Lorries, boats and off-grid cabins often run on a 24 V battery, while their radios, pumps, lamps and chargers need 12 V. Tapping half the battery for them ruins it. Fitters need a sealed, non-isolated DC-DC converter that steps 24 V down to 12 V. Both sides share the battery's minus.

The unit is screwed to a wall or plate, often in a wet locker without moving air, and then forgotten. It runs all day, for years. Nobody will clean it, and the only service is a yearly check that the cable lugs are tight. Fitters pull on stiff cables and use ordinary spanners. A chafed 12 V cable must not mean a new unit.

The maker assembles power electronics. Heavy joints are soldered by hand, and its largest press or moulding machine closes with 100 tonnes.

| Need | Target or limit |
|---|---|
| Yearly volume | 6,000 |
| Supply | 24 V battery, 20 to 30 V in use |
| Output | 12 V, 90 A without a break |
| Surroundings | full current in still air up to 35 °C; reduced current up to 60 °C; cold down to -30 °C |
| Room, with terminals and screw heads, without cables | 300 x 140 x 70 mm |
| Mass | 2.6 kg at most |
| Wall fixing | six M5 screws, heads 10 mm across, in two rows 122 mm apart at 79 mm pitch |
| Cables | M6 ring lugs for 25 to 35 mm², up to 18 mm wide and 4.5 mm thick, two on a terminal; tightened to 5 N·m |
| Cable loads at a lug | 190 N pulling away from the unit; 100 N toward the wall |
| Water | IP67, except the bare terminals |
| Shorted output | survives, and recovers by itself |

The designer's answer:

**What 90 A at 12 V asks for**

I rate the unit at 100 A, which leaves a tenth in hand. That is 1,200 W out. I expect about 50 W of loss, or 96% efficiency, still to be measured. At 18 V, a little below the brief's lowest supply, the input takes 1,250 / 18 = 69 A. All three terminals are therefore sized for 100 A.

Three load cases shape the hardware: 50 W of heat in still air, cables that pull and lever on the terminals, and water all round a unit that warms and cools every day.

**One big choke or four small ones**

A single choke for 100 A must store four times the energy of one for 25 A, so its size grows by the cube root of four, 1.59. My 31 mm wound ring would become 49 mm. Only 46.5 mm lies between the board and the wall. At the brief's full 70 mm height it would just go in, but all the heat would start from one spot.

Four phases of 25 A, at 42 mm pitch, spread the heat along the case, and their ripple largely cancels. Each choke has nine turns on a powder ring of 27 x 14.7 x 18 mm and holds about 7.7 µH at load. At 24 V and 150 kHz the ripple is 12 x 0.5 / (7.7 µH x 150 kHz) = 5.2 A, about a fifth of 25 A. Three 1.8 mm wires in hand give 7.6 mm², or 3.3 A/mm².

**Getting 50 W out without a fan**

A fan would shrink the case, but it needs cleaning and wears out in a unit that runs for years. The case itself must be the cooler.

A die casting would project 220 x 127 mm. At 40 MPa it needs about 1.1 MN of closing force, more than our machines have. An extruded channel in 6063-T6 conducts better than casting alloy and gives fins for nothing: 21 on the roof at 4.7 mm pitch, one on each shoulder and nine on each side. The outline is about 0.6 m long, so 220 mm of it gives 0.13 m². We saw, mill, tap and anodise it.

The channel is open toward the wall. A closed tube would hide the board screws.

Beside the terminals the top fins are milled off over 16 mm, to make a flat for a warning label of anodised aluminium, 90 x 14 x 0.5 mm. There it faces whoever opens the locker. On the terminal plate it could be read only from the cables' side, and fin tips give glue little hold.

The board hangs under the roof with all its electronic parts on the wall side, so one reflow pass does all but the chokes. Its back faces two thick rails in the roof. Mounting the MOSFETs on the back would shorten the heat path, but would mean parts on two sides and a gap that varies with package height. Instead, heat crosses the board through vias and a soft silicone pad.

The rails are milled down to leave ten round lands, 1.2 mm high. The board screws pull it onto these, so the 1.5 mm pads are always squeezed by 0.3 mm, whatever the torque.

**Keeping water out for years**

A gasketed base would need a flat frame, many screws and a seal round each terminal. The air inside would also breathe moisture as it cools, and hold heat in the chokes. I fill the channel with polyurethane from the roof down to 12.5 mm above the wall, 2.5 mm over the chokes. It bonds to case, plates and terminals, and carries choke heat. A soft grade is needed, since a hard one would strain the solder joints at -30 °C. The price is weight, and a unit that cannot be repaired.

Two aluminium plates, 1.5 mm thick, close the ends. They are stamped from one blank, and one of them gets a window. Each is held by four M3 screws in ports that are part of the extrusion. The lower holes are slots, because the legs of an open channel spread a little.

**Terminals that spare the solder**

Studs soldered to the board would put spanner torque straight into the joints. I use three copper bars, 18 x 4 mm at 26 mm pitch, moulded into one glass-filled PBT block. A notch in each edge keys them. A full bar carries 100 / 72 = 1.4 A/mm². At the notches and the soldered tongue it is 100 / 56 = 1.8.

Under the outward pull, the block's flange bears on the inside of the terminal plate. Its corners lie about 8 and 12 mm from the corner screws, so the thin sheet has little to bridge.

Under 100 N toward the wall, the lever from bolt to plate is 26.5 mm. The block tips about its top edge, 26 mm above the lower screws, and at worst one of them takes about 100 N. At the notches the bar would see 100 x 31.5 / 37.3 = 84 MPa even if the plastic round them gave no help. The 190 N pull, 8.8 mm above the bar's middle in an upper lug, adds 190 x 8.8 / 37.3 + 190 / 56 = 48. Half-hard copper stands about 200.

Inside, each bar turns up and ends in a tongue through the board. The rails are cut back there, leaving 3.5 mm above the tongues.

The planes in the board are thin for 100 A. A copper strip of 6 x 2 mm on the back of the input and the output plane adds 12 mm² to each.

**Catching the wall screws**

Closed holes for rows 122 mm apart would need a case about 134 mm wide. That fits, but every screw would have to come right out. Open slots keep the width at 127 mm, and the unit can be hooked under one slackened row before the other is fitted. The side fins end 56 mm from the middle, where the 10 mm heads begin.

**Bought parts**

Screws, washers, M6 x 25 bolts and nuts are standard, and so are the electronic parts. The controllers limit the output near 123 A. Into a short they switch off and retry about every 1.6 s. Temperature switches stop the unit at 105 °C. These figures are settings still to be proved.

**Order of assembly**

1. Solder strips and chokes to the board, then the terminal block, in a jig that holds it true to the board.
2. Lay the pads over the lands, lower the board and fit its ten screws through the open side.
3. Bed the terminal plate in sealant over the bars and screw it to case and block. Its screw holes and window leave 0.5 mm of play, so it does not force the soldered bars.
4. Seal and screw on the end plate.
5. Lay the unit on its fins and pour the resin, first tilted so that air escapes from under the board, then level. When it has set, glue the warning label to the roof.
6. Fit the terminal bolts last, because they hang in the way of the driver for the block's lower screws. Then test.

**Check against the brief**

- **Volume, 6,000:** not shown yet. One profile, stamped plates and bars, and one small mould suit it, but the hours of hand soldering must be worked out.
- **Supply 20 to 30 V, output 12 V at 90 A:** to be tested. The copper is sized for 100 A.
- **Heat:** to be tested. I estimate 1 K/W, so 50 W would bring the case to about 85 °C in 35 °C air. The gaps between top fins are only 2.5 mm at the root, and still air may use them poorly. At 1.4 K/W the case would reach 105 °C, and the switches would stop the unit. The fins would then need wider gaps and more height, of which 7 mm is free. In 60 °C air 45 K remain, or 45 W at 1 K/W; the current for that is still to be worked out. The fins should stand upright. Bare metal at 85 °C burns at a touch, and the yearly lug check brings hands close. The label on the roof therefore warns of the hot surface and says to disconnect the 24 V supply, as the unit has no switch, and let it cool first. The flat under it takes about 0.003 of the 0.13 m², which costs about 1 K.
- **Cold, -30 °C:** to be tested by cycling.
- **Years of running:** open. The bulk capacitors run hotter than the 85 °C case, so their life must be calculated before release.
- **Room:** met, at 265 x 132 x 63 mm, with 122 + 10 across the wall screws' heads. The length is 40 of bar, 220 of case, and 4.9 of plate, washer and screw head.
- **Mass:** likely but not certain, at an estimated 2.36 kg of 2.6. The resin's density must be settled first. The estimate is a tenth above my own aim of 2.15 kg.
- **Wall fixing:** met once the screws are seated. On the way in, a 10 mm head only just passes the longest side fin, with no clearance, so the side fins must be shortened to allow for tolerances.
- **Lugs:** met for size. At 18 mm wide they lie 8 mm apart. Washers, bar and nut take 14 mm of the bolt and two lugs 9, so two threads still show. The block's hold at 5 N·m is to be tested.
- **Cable loads:** met for the bars; plate and block together are to be tested.
- **IP67:** to be tested. The resin's face toward the wall is bare, with no cover against a careless tool; a sheet over it must be drawn, or shown to be needless.
- **Shorted output:** to be tested.

Two weak spots remain. Reversed supply cables drive current through the MOSFETs until the outside fuse blows, and the unit may not survive. This stays open: the board needs a reverse-polarity guard, unless the buyer, still to be asked, can do without. That fuse, 80 A, is the only thing that clears an inner fault, so it must be fitted. Without it a failed MOSFET could start a fire, so the label on the roof calls for the fuse too.

design.py (build123d, millimetres) builds the pieces and their assembly, and ends with product, the parts list, where each made piece names the folder of its shop programs. Its other words: joins: how the copies of a body hold; order: each copy with the way it comes from, and how far; stands: false if it is held, hung or bolted down; mounted: what a wall, door or bench holds; in_place: wound, tied or threaded where it sits; yearly: how many are made in a year; spec: the ratings, loads, sizes and flows of such a product; tools: tool points with their payload.

FILE: design.py
"""Sealed 24 V to 12 V, 100 A step-down converter, lying on its flanges with the terminals toward -y."""
from math import sqrt

from build123d import *


# Housing: an extruded channel, open toward the wall that it is screwed to
LENGTH, WIDTH, HEIGHT = 220, 127, 63
FRONT, BACK = -LENGTH / 2, LENGTH / 2
WALL_X, ROOF_Z = 50.5, 57.5
WALL, ROOF, FLANGE = 2.2, 2.8, 3
INNER_X, CEILING_Z = WALL_X - WALL, ROOF_Z - ROOF
FINS, FIN_PITCH, FIN_ROOT, FIN_TIP, FIN_BLEND = 21, 4.7, 2.2, 1.4, 0.6
CORNER_FIN, CORNER_FIN_LEAN = 4.5, 30
SIDE_FINS, SIDE_PITCH, MID_Z = 9, 5, 32.5
BULGE_X, BULGE_R = 56, 80  # the side fins end on this arc
FLANGE_R, SLOT_W, SLOT_PITCH, SLOT_ROWS = 7, 5.5, 79, 120  # open slots for M4 or M5 screws; in rows 122 apart, heads and drivers to 10 across pass the fins
PORT_X, PORT_HIGH, PORT_LOW = 47, 53.5, 7
PORT_CORE, PORT_BOSS, PORT_SLIT, PORT_THREAD = 2.5, 6.4, 1.5, 10  # M3 screw ports
PORTS = [(x, z) for z in (PORT_HIGH, PORT_LOW) for x in (-PORT_X, PORT_X)]
RAIL_X, RAIL_W, RAIL_Z = 5 * FIN_PITCH, 14, 48  # heat rails under the roof, as extruded
LAND_D, LAND_Z, LAND_H = 6, RAIL_Z + 0.5, 1.2  # the rails are faced round ten lands, which carry the board and locate the pads
SEAT_Z = LAND_Z + LAND_H
RELIEF, RELIEF_Z = 24, 53.5  # the rails are cut back over the bars' solder joints
RAIL_THREAD, RAIL_DRILL = 7, 8
LABEL_W, LABEL_L, LABEL_T = 90, 14, 0.5
LABEL_FLAT, LABEL_Z = 16, ROOF_Z - 0.2  # beside the terminals the top fins are milled off, and the roof is faced, for the warning label

# End plates
SHEET = 1.5
PLATE_Z, PLATE_R, M3_CLEAR = 3.2, 2, 3.4
PORT_SLOT = 4  # the lower holes are slots, for the spread of the channel's legs

# Busbars: the ends take lugs M6 (hole 6.4)
BAR_W, BAR_PITCH, BAR_REACH, BOLT_IN, LUG_HOLE = 18, 26, 40, 13.5, 6.4
BAR_T, BAR_Z, BAR_BEND = 4, 25, 4
TONGUE_W, TONGUE_OUT = 14, 1.5  # the tongue stands out of both faces of the board, for the solder's fillets
NOTCH, NOTCH_Y = 4, FRONT + 5  # a notch in each edge keys the bar in the insulator
BARS = [-BAR_PITCH, 0, BAR_PITCH]  # output plus, common minus, input plus
BAR_MID = BAR_Z + BAR_T / 2
BOLT_Y = FRONT - BAR_REACH + BOLT_IN
BOLT_L = 25  # takes two lugs of 4.5 and still stands two threads out of its nut

# Bar insulator: moulded round the three bars and screwed to the terminal plate, so that cable and spanner loads go to the housing
INS_WALL, INS_W, INS_LOW, INS_HIGH, INS_DEEP, DRAFT = 3, 86, 15, 16, 11, 1
COLLAR_W, COLLAR_H, COLLAR_R = 2 * BAR_PITCH + BAR_W + 2 * INS_WALL, BAR_T + 2 * INS_WALL, 2
INS_PLAY = 0.5  # window and screw holes let the plate come on without forcing the soldered bars
WINDOW = (COLLAR_W + 2 * INS_PLAY, COLLAR_H + 2 * INS_PLAY)
BOSS_RISE, BOSS_DROP, BOSS_D, BOSS_L, BOSS_SCREW, BOSS_PILOT, BOSS_DEEP = 12, 10, 7, 10.5, 3.5, 3, 8.5
BOSSES = [(0, BOSS_RISE), (-BAR_PITCH, -BOSS_DROP), (BAR_PITCH, -BOSS_DROP)]
PILOTS = [*BOSSES, (0, BOSS_RISE - 5)]  # the last one only cores out the upper boss
BOSS_CLEAR = BOSS_SCREW + 2 * INS_PLAY

# Power board, in its own frame: y from the terminal edge, parts on +z; it hangs parts down
BOARD_W, BOARD_L, BOARD_T, BOARD_R = 86, 194, 2, 2
PAD_T, PAD_W, PAD_Y, PAD_L, PAD_R, PAD_HOLE = 1.5, RAIL_W + 2, 13, 182, 1, LAND_D + 0.5  # squeezed by a fifth, to the lands' height
BOARD_Y, BOARD_Z = FRONT + 10, LAND_Z
TONGUE_Y, TONGUE_SLOT = 8, (TONGUE_W + 3.5, BAR_T + 0.4)
LEG_Y, LEG_Z = BOARD_Y + TONGUE_Y - BOLT_Y, BOARD_Z + TONGUE_OUT - BAR_Z
SHOULDER_Z = LEG_Z - BOARD_T - 2 * TONGUE_OUT
PHASE_PITCH, FIRST_SCREW = 42, 20
SCREW_YS = [FIRST_SCREW + k * PHASE_PITCH for k in range(5)]
PHASE_YS = [y + PHASE_PITCH / 2 for y in SCREW_YS[:-1]]
BOARD_SCREWS = [(x, y) for x in (-RAIL_X, RAIL_X) for y in SCREW_YS]
LANDS = [(x, BOARD_Y + y, LAND_Z) for x, y in BOARD_SCREWS]
FET_X, SHUNT_X, CAN_X, CAN_Y, CAN_D, CAN_H = -23, 21.5, 36.6, 7, 10.6, 13  # places of the power parts
SURGE_X, SURGE_L, SURGE_W, SURGE_H = -9, 16, 10.5, 5  # the surge diode, a DO-218AB
STRIP_X, STRIP_Y, STRIP_W, STRIP_T, STRIP_L = 37, 14, 6, 2, 160  # copper on the back of the input and output planes
ON_BOARD = Location((0, BOARD_Y, BOARD_Z), (0, 180, 0))

# Chokes: 9 turns of 3 x 1.8 wire on a 60u powder ring give 7.7 uH at 29 A
CORE_OD, CORE_ID, CORE_L, CORE_R = 27, 14.7, 18, 1
TURNS, STRANDS, WIRE = 9, 3, 1.8
COIL_OD, COIL_ID, COIL_L, COIL_R, COIL_GAP = CORE_OD + 4, CORE_ID - 7.8, CORE_L + 5, 3, 3
LEAD_X, LEAD_D, LEAD_HOLE, LEAD_OUT = 11, 3.9, 4.2, 1.5
LEAD_HOLES = [(x, y) for x in (-LEAD_X, LEAD_X) for y in PHASE_YS]
CHOKE_Z = BOARD_T + 0.5 + COIL_OD / 2

POT_Z = BOARD_Z - CHOKE_Z - COIL_OD / 2 - 2.5  # the resin's face, toward the wall, lies 2.5 over the chokes
M3_SPRING, M3_WASHER, M6_SPRING, M6_WASHER = 1, 0.5, 1.6, 1.6  # washer thicknesses

LOW = (Align.CENTER, Align.CENTER, Align.MIN)
HIGH = (Align.CENTER, Align.CENTER, Align.MAX)


def fin(height):
    """A tapered fin with a round tip, standing on the origin."""
    with BuildSketch() as shape:
        neck = height - FIN_TIP / 2
        with BuildLine():
            Polyline((FIN_TIP / 2, neck), (FIN_ROOT / 2, 0), (-FIN_ROOT / 2, 0), (-FIN_TIP / 2, neck))
            ThreePointArc((-FIN_TIP / 2, neck), (0, height), (FIN_TIP / 2, neck))
        make_face()
    return shape.sketch


def housing_section(ports=True):
    """The extruded section, x across and y up."""
    top_fin, corner_fin = fin(HEIGHT - ROOF_Z), fin(CORNER_FIN)
    rises = [(k - (SIDE_FINS - 1) / 2) * SIDE_PITCH for k in range(SIDE_FINS)]
    side_fins = [Location((WALL_X, MID_Z + z), -90) * fin(BULGE_X - BULGE_R + sqrt(BULGE_R**2 - z**2) - WALL_X) for z in rises]
    with BuildSketch() as section:
        Polygon((0, CEILING_Z), (INNER_X, CEILING_Z), (INNER_X, 0), (WIDTH / 2, 0), (WIDTH / 2, FLANGE),
                (WALL_X, FLANGE), (WALL_X, ROOF_Z), (0, ROOF_Z), align=None)
        fillet(section.vertices().group_by(Axis.X)[-1], 1.2)
        add(side_fins)
        fillet(section.vertices().filter_by_position(Axis.X, WALL_X - 0.01, WALL_X + 0.01).sort_by(Axis.Y)[:-1], FIN_BLEND)
        with Locations(Location((INNER_X + 1, ROOF_Z - 2), -CORNER_FIN_LEAN)):
            add(corner_fin)
        with Locations((RAIL_X, RAIL_Z)):
            Rectangle(RAIL_W, CEILING_Z - RAIL_Z, align=(Align.CENTER, Align.MIN))
        fillet(section.vertices().filter_by_position(Axis.X, RAIL_X - RAIL_W, RAIL_X + RAIL_W), FIN_BLEND)
        with Locations(*PORTS[1::2]):
            Circle(PORT_BOSS / 2)
        if ports:
            with Locations(Location(PORTS[1], -135), Location(PORTS[3], -150)):
                Circle(PORT_CORE / 2, mode=Mode.SUBTRACT)
                Rectangle(PORT_BOSS, PORT_SLIT, align=(Align.MIN, Align.CENTER), mode=Mode.SUBTRACT)
        mirror(about=Plane.YZ)
        with Locations((0, ROOF_Z)), GridLocations(FIN_PITCH, 0, FINS, 1):
            add(top_fin)
        roots = section.vertices().filter_by_position(Axis.Y, ROOF_Z - 0.01, ROOF_Z + 0.01)
        fillet(roots.filter_by_position(Axis.X, -INNER_X, INNER_X), FIN_BLEND)
    return section.sketch


def rail_cuts():
    """What the mill takes off the heat rails."""
    with BuildPart() as cuts:
        with Locations((0, 0, SEAT_Z)), GridLocations(2 * RAIL_X, 0, 2, 1):
            Box(RAIL_W + 2, LENGTH, SEAT_Z - RAIL_Z, align=HIGH)
        with Locations(*LANDS):
            Cylinder(LAND_D / 2, LAND_H, align=LOW, mode=Mode.SUBTRACT)
        with Locations((0, FRONT + RELIEF / 2, RELIEF_Z)):
            Box(2 * RAIL_X + RAIL_W + 2, RELIEF, RELIEF_Z - RAIL_Z, align=HIGH)
    return cuts.part


def make_housing():
    section, cuts = housing_section(), rail_cuts()
    with BuildPart() as housing:
        with BuildSketch(Plane.XZ):
            add(section)
        extrude(amount=LENGTH / 2, both=True)
        with BuildSketch():  # flange corners and mounting slots
            Rectangle(WIDTH, LENGTH)
            RectangleRounded(WIDTH, LENGTH, FLANGE_R, mode=Mode.SUBTRACT)
            with GridLocations(SLOT_ROWS + 10, SLOT_PITCH, 2, 3):
                SlotCenterToCenter(10, SLOT_W)
        extrude(amount=FLANGE, mode=Mode.SUBTRACT)
        add(cuts, mode=Mode.SUBTRACT)
        with Locations(*LANDS):
            Cylinder(1.5, RAIL_THREAD, align=LOW, mode=Mode.SUBTRACT)
            Cylinder(PORT_CORE / 2, RAIL_DRILL, align=LOW, mode=Mode.SUBTRACT)
        with Locations(Plane.XZ.offset(-FRONT), Plane.XZ.offset(-BACK)), Locations(*PORTS):
            Cylinder(1.5, 2 * PORT_THREAD, mode=Mode.SUBTRACT)
        with Locations((0, FRONT, LABEL_Z)):  # flat for the warning label
            Box(WIDTH, 2 * LABEL_FLAT, HEIGHT, align=LOW, mode=Mode.SUBTRACT)
    return housing.part


def make_end_plate():
    with BuildPart() as plate:
        with BuildSketch():
            with Locations((0, PLATE_Z)):
                RectangleRounded(2 * WALL_X, ROOF_Z - PLATE_Z, PLATE_R, align=(Align.CENTER, Align.MIN))
            with Locations(*PORTS[:2]):
                Circle(M3_CLEAR / 2, mode=Mode.SUBTRACT)
            with Locations(*PORTS[2:]):
                SlotOverall(PORT_SLOT, M3_CLEAR, mode=Mode.SUBTRACT)
        extrude(amount=SHEET)
    return plate.part


def make_terminal_plate():
    blank = make_end_plate()
    with BuildPart() as plate:
        add(blank)
        with BuildSketch(), Locations((0, BAR_MID)):
            RectangleRounded(*WINDOW, COLLAR_R + INS_PLAY)
            with Locations(*BOSSES):
                Circle(BOSS_CLEAR / 2)
        extrude(amount=SHEET, mode=Mode.SUBTRACT)
    return plate.part


def make_warning_label():
    with BuildPart() as label:
        with BuildSketch():
            RectangleRounded(LABEL_W, LABEL_L, 1)
        extrude(amount=LABEL_T)
    return label.part


def make_busbar():
    """The origin lies under the bolt hole; the leg rises to the board, and its tongue is soldered into a slot."""
    inside, outside = LEG_Y - BAR_T / 2, LEG_Y + BAR_T / 2
    with BuildPart() as bar:
        with BuildSketch(Plane.YZ) as side:
            Polygon((-BOLT_IN, 0), (outside, 0), (outside, LEG_Z), (inside, LEG_Z), (inside, BAR_T), (-BOLT_IN, BAR_T), align=None)
            fillet(side.vertices().sort_by_distance((inside, BAR_T))[0], BAR_BEND)
            fillet(side.vertices().sort_by_distance((outside, 0))[0], BAR_BEND + BAR_T)
        extrude(amount=BAR_W / 2, both=True)
        with Locations((0, LEG_Y, SHOULDER_Z)), GridLocations(BAR_W, 0, 2, 1):
            Box(BAR_W - TONGUE_W, BAR_T, LEG_Z, align=LOW, mode=Mode.SUBTRACT)
        with Locations((0, NOTCH_Y - BOLT_Y)), GridLocations(BAR_W, 0, 2, 1):
            Hole(NOTCH / 2)
        Hole(LUG_HOLE / 2)
    return bar.part


def moulded_bars():
    """The three bars, as they lie in the insulator."""
    return [AT_INSULATOR.inverse() * bar for bar in AT_BARS * make_busbar()]


def make_insulator():
    """z = 0 lies on the inside of the terminal plate; the collar fills the plate's window."""
    bars, back = moulded_bars(), Plane.XY.offset(-INS_WALL).rotated((DRAFT, 0, 0))
    with BuildPart() as insulator:
        with BuildSketch(), Locations((0, -INS_LOW)):  # flange
            RectangleRounded(INS_W, INS_LOW + INS_HIGH, 3, align=(Align.CENTER, Align.MIN))
        extrude(amount=-INS_WALL - 1, taper=DRAFT)
        split(bisect_by=back)
        with BuildSketch():  # sleeve round the bars, and lower bosses
            RectangleRounded(COLLAR_W, COLLAR_H, COLLAR_R)
            with Locations(*BOSSES[1:]):
                Circle(BOSS_D / 2)
        extrude(amount=-INS_DEEP, taper=DRAFT)
        fillet([edge for wire in insulator.faces().filter_by(back).sort_by(SortBy.AREA)[-1].inner_wires() for edge in wire.edges()], 0.6)
        with BuildSketch(Plane.XZ.offset(-BAR_T / 2)):  # the upper boss stands on the sleeve
            RectangleRounded(BOSS_D + 0.4, 2 * BOSS_L, 1)
        extrude(amount=BAR_T / 2 - BOSS_RISE - BOSS_D / 2, taper=DRAFT)
        split(bisect_by=Plane.XY, keep=Keep.BOTTOM)
        with BuildSketch():  # collar
            RectangleRounded(COLLAR_W, COLLAR_H, COLLAR_R)
        extrude(amount=SHEET, taper=DRAFT)
        with BuildSketch(Plane.XY.offset(-INS_DEEP)), GridLocations(BAR_PITCH, 0, 2, 1):  # cored between the bars
            RectangleRounded(3, BAR_T, 1)
        extrude(amount=INS_DEEP + SHEET - INS_WALL, taper=DRAFT, mode=Mode.SUBTRACT)
        with BuildSketch(), Locations(*PILOTS):
            Circle(BOSS_PILOT / 2)
        extrude(amount=-BOSS_DEEP, taper=DRAFT / 2, mode=Mode.SUBTRACT)
        add(bars, mode=Mode.SUBTRACT)
    return insulator.part


def make_board():
    with BuildPart() as board:
        with BuildSketch():
            RectangleRounded(BOARD_W, BOARD_L, BOARD_R, align=(Align.CENTER, Align.MIN))
            with Locations(*BOARD_SCREWS):
                Circle(M3_CLEAR / 2, mode=Mode.SUBTRACT)
            with Locations(*[(x, TONGUE_Y) for x in BARS]):
                SlotOverall(*TONGUE_SLOT, mode=Mode.SUBTRACT)
            with Locations(*LEAD_HOLES):
                Circle(LEAD_HOLE / 2, mode=Mode.SUBTRACT)
        extrude(amount=BOARD_T)
    return board.part


def make_track_strip():
    with BuildPart() as strip:
        Box(STRIP_W, STRIP_L, STRIP_T, align=(Align.CENTER, Align.MIN, Align.MAX))
    return strip.part


def make_thermal_pad():
    # drawn at its free thickness, so that it stands 0.3 into the board
    with BuildPart() as pad:
        with BuildSketch():
            with Locations((0, PAD_Y)):
                RectangleRounded(PAD_W, PAD_L, PAD_R, align=(Align.CENTER, Align.MIN))
            with Locations(*[(0, y) for y in SCREW_YS]):
                Circle(PAD_HOLE / 2, mode=Mode.SUBTRACT)
        extrude(amount=-PAD_T)
    return pad.part


def ring(outer, inner, length, radius):
    """A ring about y, with rounded edges."""
    with BuildPart() as body:
        with BuildSketch(), Locations(((outer + inner) / 4, 0)):
            RectangleRounded((outer - inner) / 2, length, radius)
        revolve(axis=Axis.Y)
    return body.part


def make_choke_core():
    return ring(CORE_OD, CORE_ID, CORE_L, CORE_R)


def make_choke_winding():
    # the turns are drawn as the room that they take, and the three wires of a lead as one
    room, core = ring(COIL_OD, COIL_ID, COIL_L, COIL_R), make_choke_core()
    with BuildPart() as winding:
        add(room)
        with BuildSketch(Plane.XY.offset(-CHOKE_Z - LEAD_OUT)), GridLocations(2 * LEAD_X, 0, 2, 1):
            Circle(LEAD_D / 2)
        extrude(amount=CHOKE_Z + LEAD_OUT - 4)
        add(core, mode=Mode.SUBTRACT)
        with Locations((0, 0, -(CORE_OD + CORE_ID) / 4)):  # the core shows between the first and the last turn
            Box(COIL_GAP, COIL_L + 2, COIL_GAP, mode=Mode.SUBTRACT)
    return winding.part


def cross_recess(top, span, depth):
    """The room of a cross recess in a head."""
    with BuildPart() as recess:
        for plane in (Plane.XZ, Plane.YZ):
            with BuildSketch(plane):
                Polygon((-span / 6, top - depth), (span / 6, top - depth), (span / 2, top), (-span / 2, top), align=None)
            extrude(amount=span / 10, both=True)
    return recess.part


def make_pan_screw(d, length, head, high):
    recess = cross_recess(high, 0.6 * head, 0.7 * high)
    with BuildPart() as screw:
        Cylinder(head / 2, high, align=LOW)
        fillet(screw.edges().sort_by(Axis.Z)[-1], 0.55 * high)
        Cylinder(d / 2, length, align=HIGH)
        add(recess, mode=Mode.SUBTRACT)
    return screw.part


def make_terminal_bolt():
    """M6, 10 across flats, with a dished, cross-recessed head."""
    recess = cross_recess(3.5, 6, 3)
    with BuildPart() as bolt:
        with BuildSketch():
            RegularPolygon(5, 6, major_radius=False)
        extrude(amount=4)
        Cone(8.9, 4.9, 4, align=LOW, mode=Mode.INTERSECT)
        with Locations((0, 0, 4)):
            Hole(4, 0.5)
        Cylinder(3, BOLT_L, align=HIGH)
        add(recess, mode=Mode.SUBTRACT)
    return bolt.part


def make_nut():
    with BuildPart() as nut:
        with BuildSketch():
            RegularPolygon(5, 6, major_radius=False)
            Circle(3, mode=Mode.SUBTRACT)
        extrude(amount=5.2)
    return nut.part


def make_washer(bore, outer, thick, split=False):
    with BuildPart() as washer:
        with BuildSketch():
            Circle(outer / 2)
            Circle(bore / 2, mode=Mode.SUBTRACT)
            if split:
                Rectangle(outer, 0.4, align=(Align.MIN, Align.CENTER), mode=Mode.SUBTRACT)
        extrude(amount=thick)
    return washer.part


# Places of the copies
AT_FRONT = Location((0, FRONT, 0), (90, 0, 0))
AT_BACK = Location((0, BACK, 0), (90, 180, 0))
AT_LABEL = Pos(0, FRONT + LABEL_FLAT / 2, LABEL_Z)
AT_INSULATOR = AT_FRONT * Pos(0, BAR_MID)
AT_BOSSES = [AT_INSULATOR * Pos(x, y, SHEET) for x, y in BOSSES]
AT_PORTS = [end * Pos(x, z, SHEET) for end in (AT_FRONT, AT_BACK) for x, z in PORTS]
AT_BARS = [Pos(x, BOLT_Y, BAR_Z) for x in BARS]
AT_CHOKES = [ON_BOARD * Pos(0, y, CHOKE_Z) for y in PHASE_YS]
AT_STRIPS = [ON_BOARD * Pos(x, STRIP_Y) for x in (-STRIP_X, STRIP_X)]
AT_PADS = [Pos(x, BOARD_Y, SEAT_Z) for x in (-RAIL_X, RAIL_X)]
AT_BOARD_SCREWS = [ON_BOARD * Pos(x, y, BOARD_T) for x, y in BOARD_SCREWS]


def parts_room():
    # the room of the parts that are soldered to the board is taken in groups
    reach = CAN_X + CAN_D / 2
    with BuildPart() as room:
        with Locations(*[(0, y, BOARD_T) for y in PHASE_YS]):
            with GridLocations(2 * CAN_X, 2 * CAN_Y, 2, 2):  # bulk capacitors
                Cylinder(CAN_D / 2, CAN_H, align=LOW)
            with GridLocations(reach + SHUNT_X - 4, 0, 2, 1):  # MOSFETs, shunts, ceramics
                Box(reach - SHUNT_X + 4.5, 30, 3.2, align=LOW)
        with Locations(*[(0, y, BOARD_T) for y in SCREW_YS[1:-1]]):  # controllers, timer and temperature switches
            Box(2 * RAIL_X - 10, 19, 2, align=LOW)
        with Locations((0, SCREW_YS[-1] - 1.5, BOARD_T)):  # auxiliary regulator
            Box(35, 12, 4.5, align=LOW)
        with Locations((SURGE_X, FIRST_SCREW, BOARD_T)):
            Box(SURGE_L + 1, SURGE_W + 1, SURGE_H + 0.2, align=LOW)
    return room.part


def make_potting():
    """The resin fills the channel round everything in it, from plate to plate, and leaves no room for water."""
    # resin that runs into the screw ports is left out
    walls, cuts = housing_section(ports=False), rail_cuts()
    buried = [ON_BOARD * make_board(), ON_BOARD * parts_room(), AT_INSULATOR * make_insulator(), *(AT_BARS * make_busbar()),
              *(AT_CHOKES * make_choke_winding()), *(AT_CHOKES * make_choke_core()),
              *(AT_STRIPS * make_track_strip()), *(AT_PADS * make_thermal_pad())]
    with BuildPart() as resin:
        with BuildSketch(Plane.XZ):
            with Locations((0, POT_Z)):
                Rectangle(2 * INNER_X, CEILING_Z - POT_Z, align=(Align.CENTER, Align.MIN))
            add(walls, mode=Mode.SUBTRACT)
        extrude(amount=LENGTH / 2, both=True)
        add(cuts)
        add(buried, mode=Mode.SUBTRACT)
        with Locations(ON_BOARD * Pos(0, BOARD_L / 2)):  # solder fills the board's holes
            Box(BOARD_W - 2 * BOARD_R, BOARD_L - 2 * BOARD_R, BOARD_T, align=LOW, mode=Mode.SUBTRACT)
        with Locations(*AT_BOARD_SCREWS):
            Cylinder(3.5, M3_WASHER, align=LOW, mode=Mode.SUBTRACT)
            Cylinder(2.8, M3_WASHER + 2.4, align=LOW, mode=Mode.SUBTRACT)
    return resin.part.solids().sort_by(SortBy.VOLUME)[-1]  # shut pockets stay empty


if __name__ == "__main__":
    end_screw, board_screw = make_pan_screw(3, 10, 5.6, 2.4), make_pan_screw(3, 8, 5.6, 2.4)
    small_spring, small_washer = make_washer(3.1, 5.6, M3_SPRING, split=True), make_washer(3.2, 7, M3_WASHER)
    spring, washer = make_washer(6.1, 9.9, M6_SPRING, split=True), make_washer(6.4, 12, M6_WASHER)
    bar, bolt, nut, strip, pad = make_busbar(), make_terminal_bolt(), make_nut(), make_track_strip(), make_thermal_pad()
    core, winding, boss_screw = make_choke_core(), make_choke_winding(), make_pan_screw(BOSS_SCREW, 9.5, 6.6, 2.9)
    assembly = Compound(children=[
        Location() * make_housing(),  # Housing-1
        AT_FRONT * make_terminal_plate(),  # Terminal plate-1
        AT_BACK * make_end_plate(),  # End plate-1
        AT_LABEL * make_warning_label(),  # Warning label-1
        AT_INSULATOR * make_insulator(),  # Bar insulator-1
        *[at * boss_screw for at in AT_BOSSES],  # Insulator screw
        *[at * small_spring for at in AT_PORTS],  # End spring washer
        *[at * Pos(0, 0, M3_SPRING) * end_screw for at in AT_PORTS],  # End screw
        ON_BOARD * make_board(),  # Power board-1
        *[at * strip for at in AT_STRIPS],  # Track strip
        *[at * core for at in AT_CHOKES],  # Choke core
        *[at * winding for at in AT_CHOKES],  # Choke winding
        *[at * pad for at in AT_PADS],  # Thermal pad
        *[at * small_washer for at in AT_BOARD_SCREWS],  # Board washer
        *[at * Pos(0, 0, M3_WASHER) * board_screw for at in AT_BOARD_SCREWS],  # Board screw
        *[at * bar for at in AT_BARS],  # Busbar
        *[at * Pos(0, 0, z) * washer for z in (BAR_T, -M6_WASHER) for at in AT_BARS],  # Terminal washer
        *[at * Pos(0, 0, BAR_T + M6_WASHER) * spring for at in AT_BARS],  # Terminal spring washer
        *[at * Pos(0, 0, BAR_T + M6_WASHER + M6_SPRING) * bolt for at in AT_BARS],  # Terminal bolt
        *[at * Pos(0, 0, -M6_WASHER) * Rot(0, 180, 0) * nut for at in AT_BARS],  # Terminal nut
        Location() * make_potting(),  # Potting-1
    ])


def copies(name, last, first=1):
    return [f"{name}-{k}" for k in range(first, last + 1)]


UP, DOWN, FORE, AFT = [0, 0, 1], [0, 0, -1], [0, -1, 0], [0, 1, 0]
SOLDERED = copies("Busbar", 3) + copies("Track strip", 2) + copies("Choke winding", 4)
POTTED = ["Housing-1", "Terminal plate-1", "End plate-1", "Bar insulator-1", "Power board-1", *SOLDERED, *copies("Board screw", 10)]
product = {
    "name": "Sealed DC-DC converter, 24 V to 12 V, 100 A",
    "yearly": 6000,
    "pieces": {
        "Housing": {"folder": "housing", "material": "aluminium 6063-T6", "finish": "#0aa2e0 anodised aluminium"},
        "Terminal plate": {"folder": "terminal_plate", "material": "aluminium 5052-H32", "finish": "aluminium"},
        "End plate": {"folder": "end_plate", "material": "aluminium 5052-H32", "finish": "aluminium"},
        # printed with the hot-surface sign and: "Hot surface. Disconnect the 24 V supply and let cool before touching. Fit an 80 A fuse in the 24 V supply."
        "Warning label": {"folder": "warning_label", "material": "aluminium 5052-H32", "finish": "#ffcc00 anodised aluminium"},
        "Bar insulator": {"folder": "bar_insulator", "material": "PBT-GF30 V0", "finish": "black plastic"},
        "Busbar": {"folder": "busbar", "material": "copper ETP", "finish": "nickel"},
        "Power board": {"folder": "power_board", "material": "FR4", "finish": "green"},
        "Track strip": {"folder": "track_strip", "material": "copper ETP", "finish": "tin"},
        "Choke core": {"folder": "choke_core", "material": "powder core iron", "finish": "black epoxy"},  # iron-silicon-aluminium powder
        "Choke winding": {"folder": "choke_winding", "material": "copper winding", "finish": "copper"},
        "Thermal pad": {"folder": "thermal_pad", "material": "silicone", "finish": "grey rubber"},  # a soft, tacky, ceramic-filled gap pad of 3 W/mK
        "Potting": {"folder": "potting", "material": "cast polyurethane", "finish": "dark grey rubber"},  # a soft, flame-retardant potting grade
        "End screw": {"bought": "ISO7045 M3x10", "finish": "stainless steel"},
        "End spring washer": {"bought": "DIN7980 M3 spring washer", "material": "stainless steel 304", "finish": "stainless steel", "grams": 0.1},
        "Insulator screw": {"bought": "TAPPING 3.5x9.5", "finish": "stainless steel"},
        "Board screw": {"bought": "ISO7045 M3x8"},
        "Board washer": {"bought": "ISO7089 M3"},
        "Terminal bolt": {"bought": "GB29.2 M6x25 cross-recessed hexagon bolt", "material": "stainless steel 304", "finish": "stainless steel",
                          "grams": 7.3, "threads": [{"male": True, "d": 6, "pitch": 1, "from": [0, 0, 0], "to": [0, 0, -BOLT_L]}]},
        "Terminal spring washer": {"bought": "DIN7980 M6 spring washer", "material": "stainless steel 304", "finish": "stainless steel", "grams": 0.6},
        "Terminal washer": {"bought": "ISO7089 M6", "finish": "stainless steel"},
        "Terminal nut": {"bought": "ISO4032 M6", "finish": "stainless steel"},
    },
    "joins": [
        *[[name, "Power board-1", "solder"] for name in SOLDERED],
        *[[f"Choke winding-{k}", f"Choke core-{k}", "glue"] for k in range(1, 5)],  # wound tight, and bonded by the potting resin
        *[["Bar insulator-1", name, "overmould"] for name in copies("Busbar", 3)],
        *[[name, "Housing-1", "glue"] for name in ("Terminal plate-1", "End plate-1")],  # a bead of sealant, also over the screw ports
        ["Bar insulator-1", "Terminal plate-1", "glue"],  # a bead of sealant on the flange, all round the collar
        ["Warning label-1", "Housing-1", "glue"],  # an adhesive film that bears the case's 105 °C
        *[["Potting-1", name, "glue"] for name in POTTED],  # the resin's own bond, which seals, and locks the board screws
    ],
    "order": [
        *[{"group": f"choke {k}", "steps": [{"put": [f"Choke core-{k}"]}, {"put": [f"Choke winding-{k}"], "in_place": "wound"}]} for k in range(1, 5)],
        {"group": "terminal block", "steps": [{"put": copies("Busbar", 3)}, {"put": ["Bar insulator-1"], "from": FORE, "travel": 55}]},  # moulded round them
        {"group": "power stage", "steps": [
            {"put": ["Power board-1"]},
            {"put": copies("Track strip", 2), "from": UP, "travel": 10},
            *[{"put": [f"@choke {k}"], "from": DOWN, "travel": 40} for k in range(1, 5)],
            # soldered over a pot, preheated, in a jig that holds the block true to the board's back and screw holes
            {"put": ["@terminal block"], "from": DOWN, "travel": 40}]},
        {"put": ["Housing-1"]},
        {"put": copies("Thermal pad", 2), "from": DOWN, "travel": 55},
        {"put": ["@power stage"], "from": DOWN, "travel": 60},
        {"put": copies("Board washer", 10), "from": DOWN, "travel": 55},
        {"put": copies("Board screw", 10), "from": DOWN, "travel": 60},  # with the block's flange held flush with the housing's end
        {"put": ["Terminal plate-1"], "from": FORE, "travel": 55},
        {"put": copies("End spring washer", 4), "from": FORE, "travel": 45},
        {"put": copies("End screw", 4), "from": FORE, "travel": 55},
        {"put": copies("Insulator screw", 3), "from": FORE, "travel": 55},
        {"put": ["End plate-1"], "from": AFT, "travel": 10},
        {"put": copies("End spring washer", 8, 5), "from": AFT, "travel": 10},
        {"put": copies("End screw", 8, 5), "from": AFT, "travel": 15},
        {"put": ["Potting-1"], "in_place": "poured"},  # through the open underside, with the unit on its fins
        {"put": ["Warning label-1"], "from": UP, "travel": 10},
        {"put": copies("Terminal washer", 3), "from": UP, "travel": 45},
        {"put": copies("Terminal spring washer", 3), "from": UP, "travel": 45},
        {"put": copies("Terminal bolt", 3), "from": UP, "travel": 55},
        {"put": copies("Terminal washer", 6, 4), "from": DOWN, "travel": 25},
        {"put": copies("Terminal nut", 3), "from": DOWN, "travel": 25},
    ],
    "stands": False, "mounted": ["Housing-1"],
    "spec": {  # 18 to 35 V in, 12 V out; an outside fuse clears a fault
        # volts is the input and amps the output; IP67 holds for what is potted, not for the bare bars
        "size": [WIDTH, 265, HEIGHT], "grams": 2150, "volts": 24, "amps": 100, "watts": 1200, "watts_lost": 50,
        "hz": 0, "ka": 2, "cooling": "AN", "ip": 67,
        "mates": [*[[name, "lug M6"] for name in copies("Busbar", 3)], ["Housing-1", "flange with six open slots, 120 to 122 x 79"]],
        "loads": [{"on": "Busbar-1", "newtons": 190, "way": FORE, "at": [BARS[0], BOLT_Y, BAR_MID]},  # a cable of 35 mm2, pulled and levered
                  {"on": "Busbar-3", "newtons": 100, "way": DOWN, "at": [BARS[2], BOLT_Y, BAR_MID]}],
        "swap": {"pull": UP, "grip": "Housing-1", "live": False, "tools": True},
    },
}
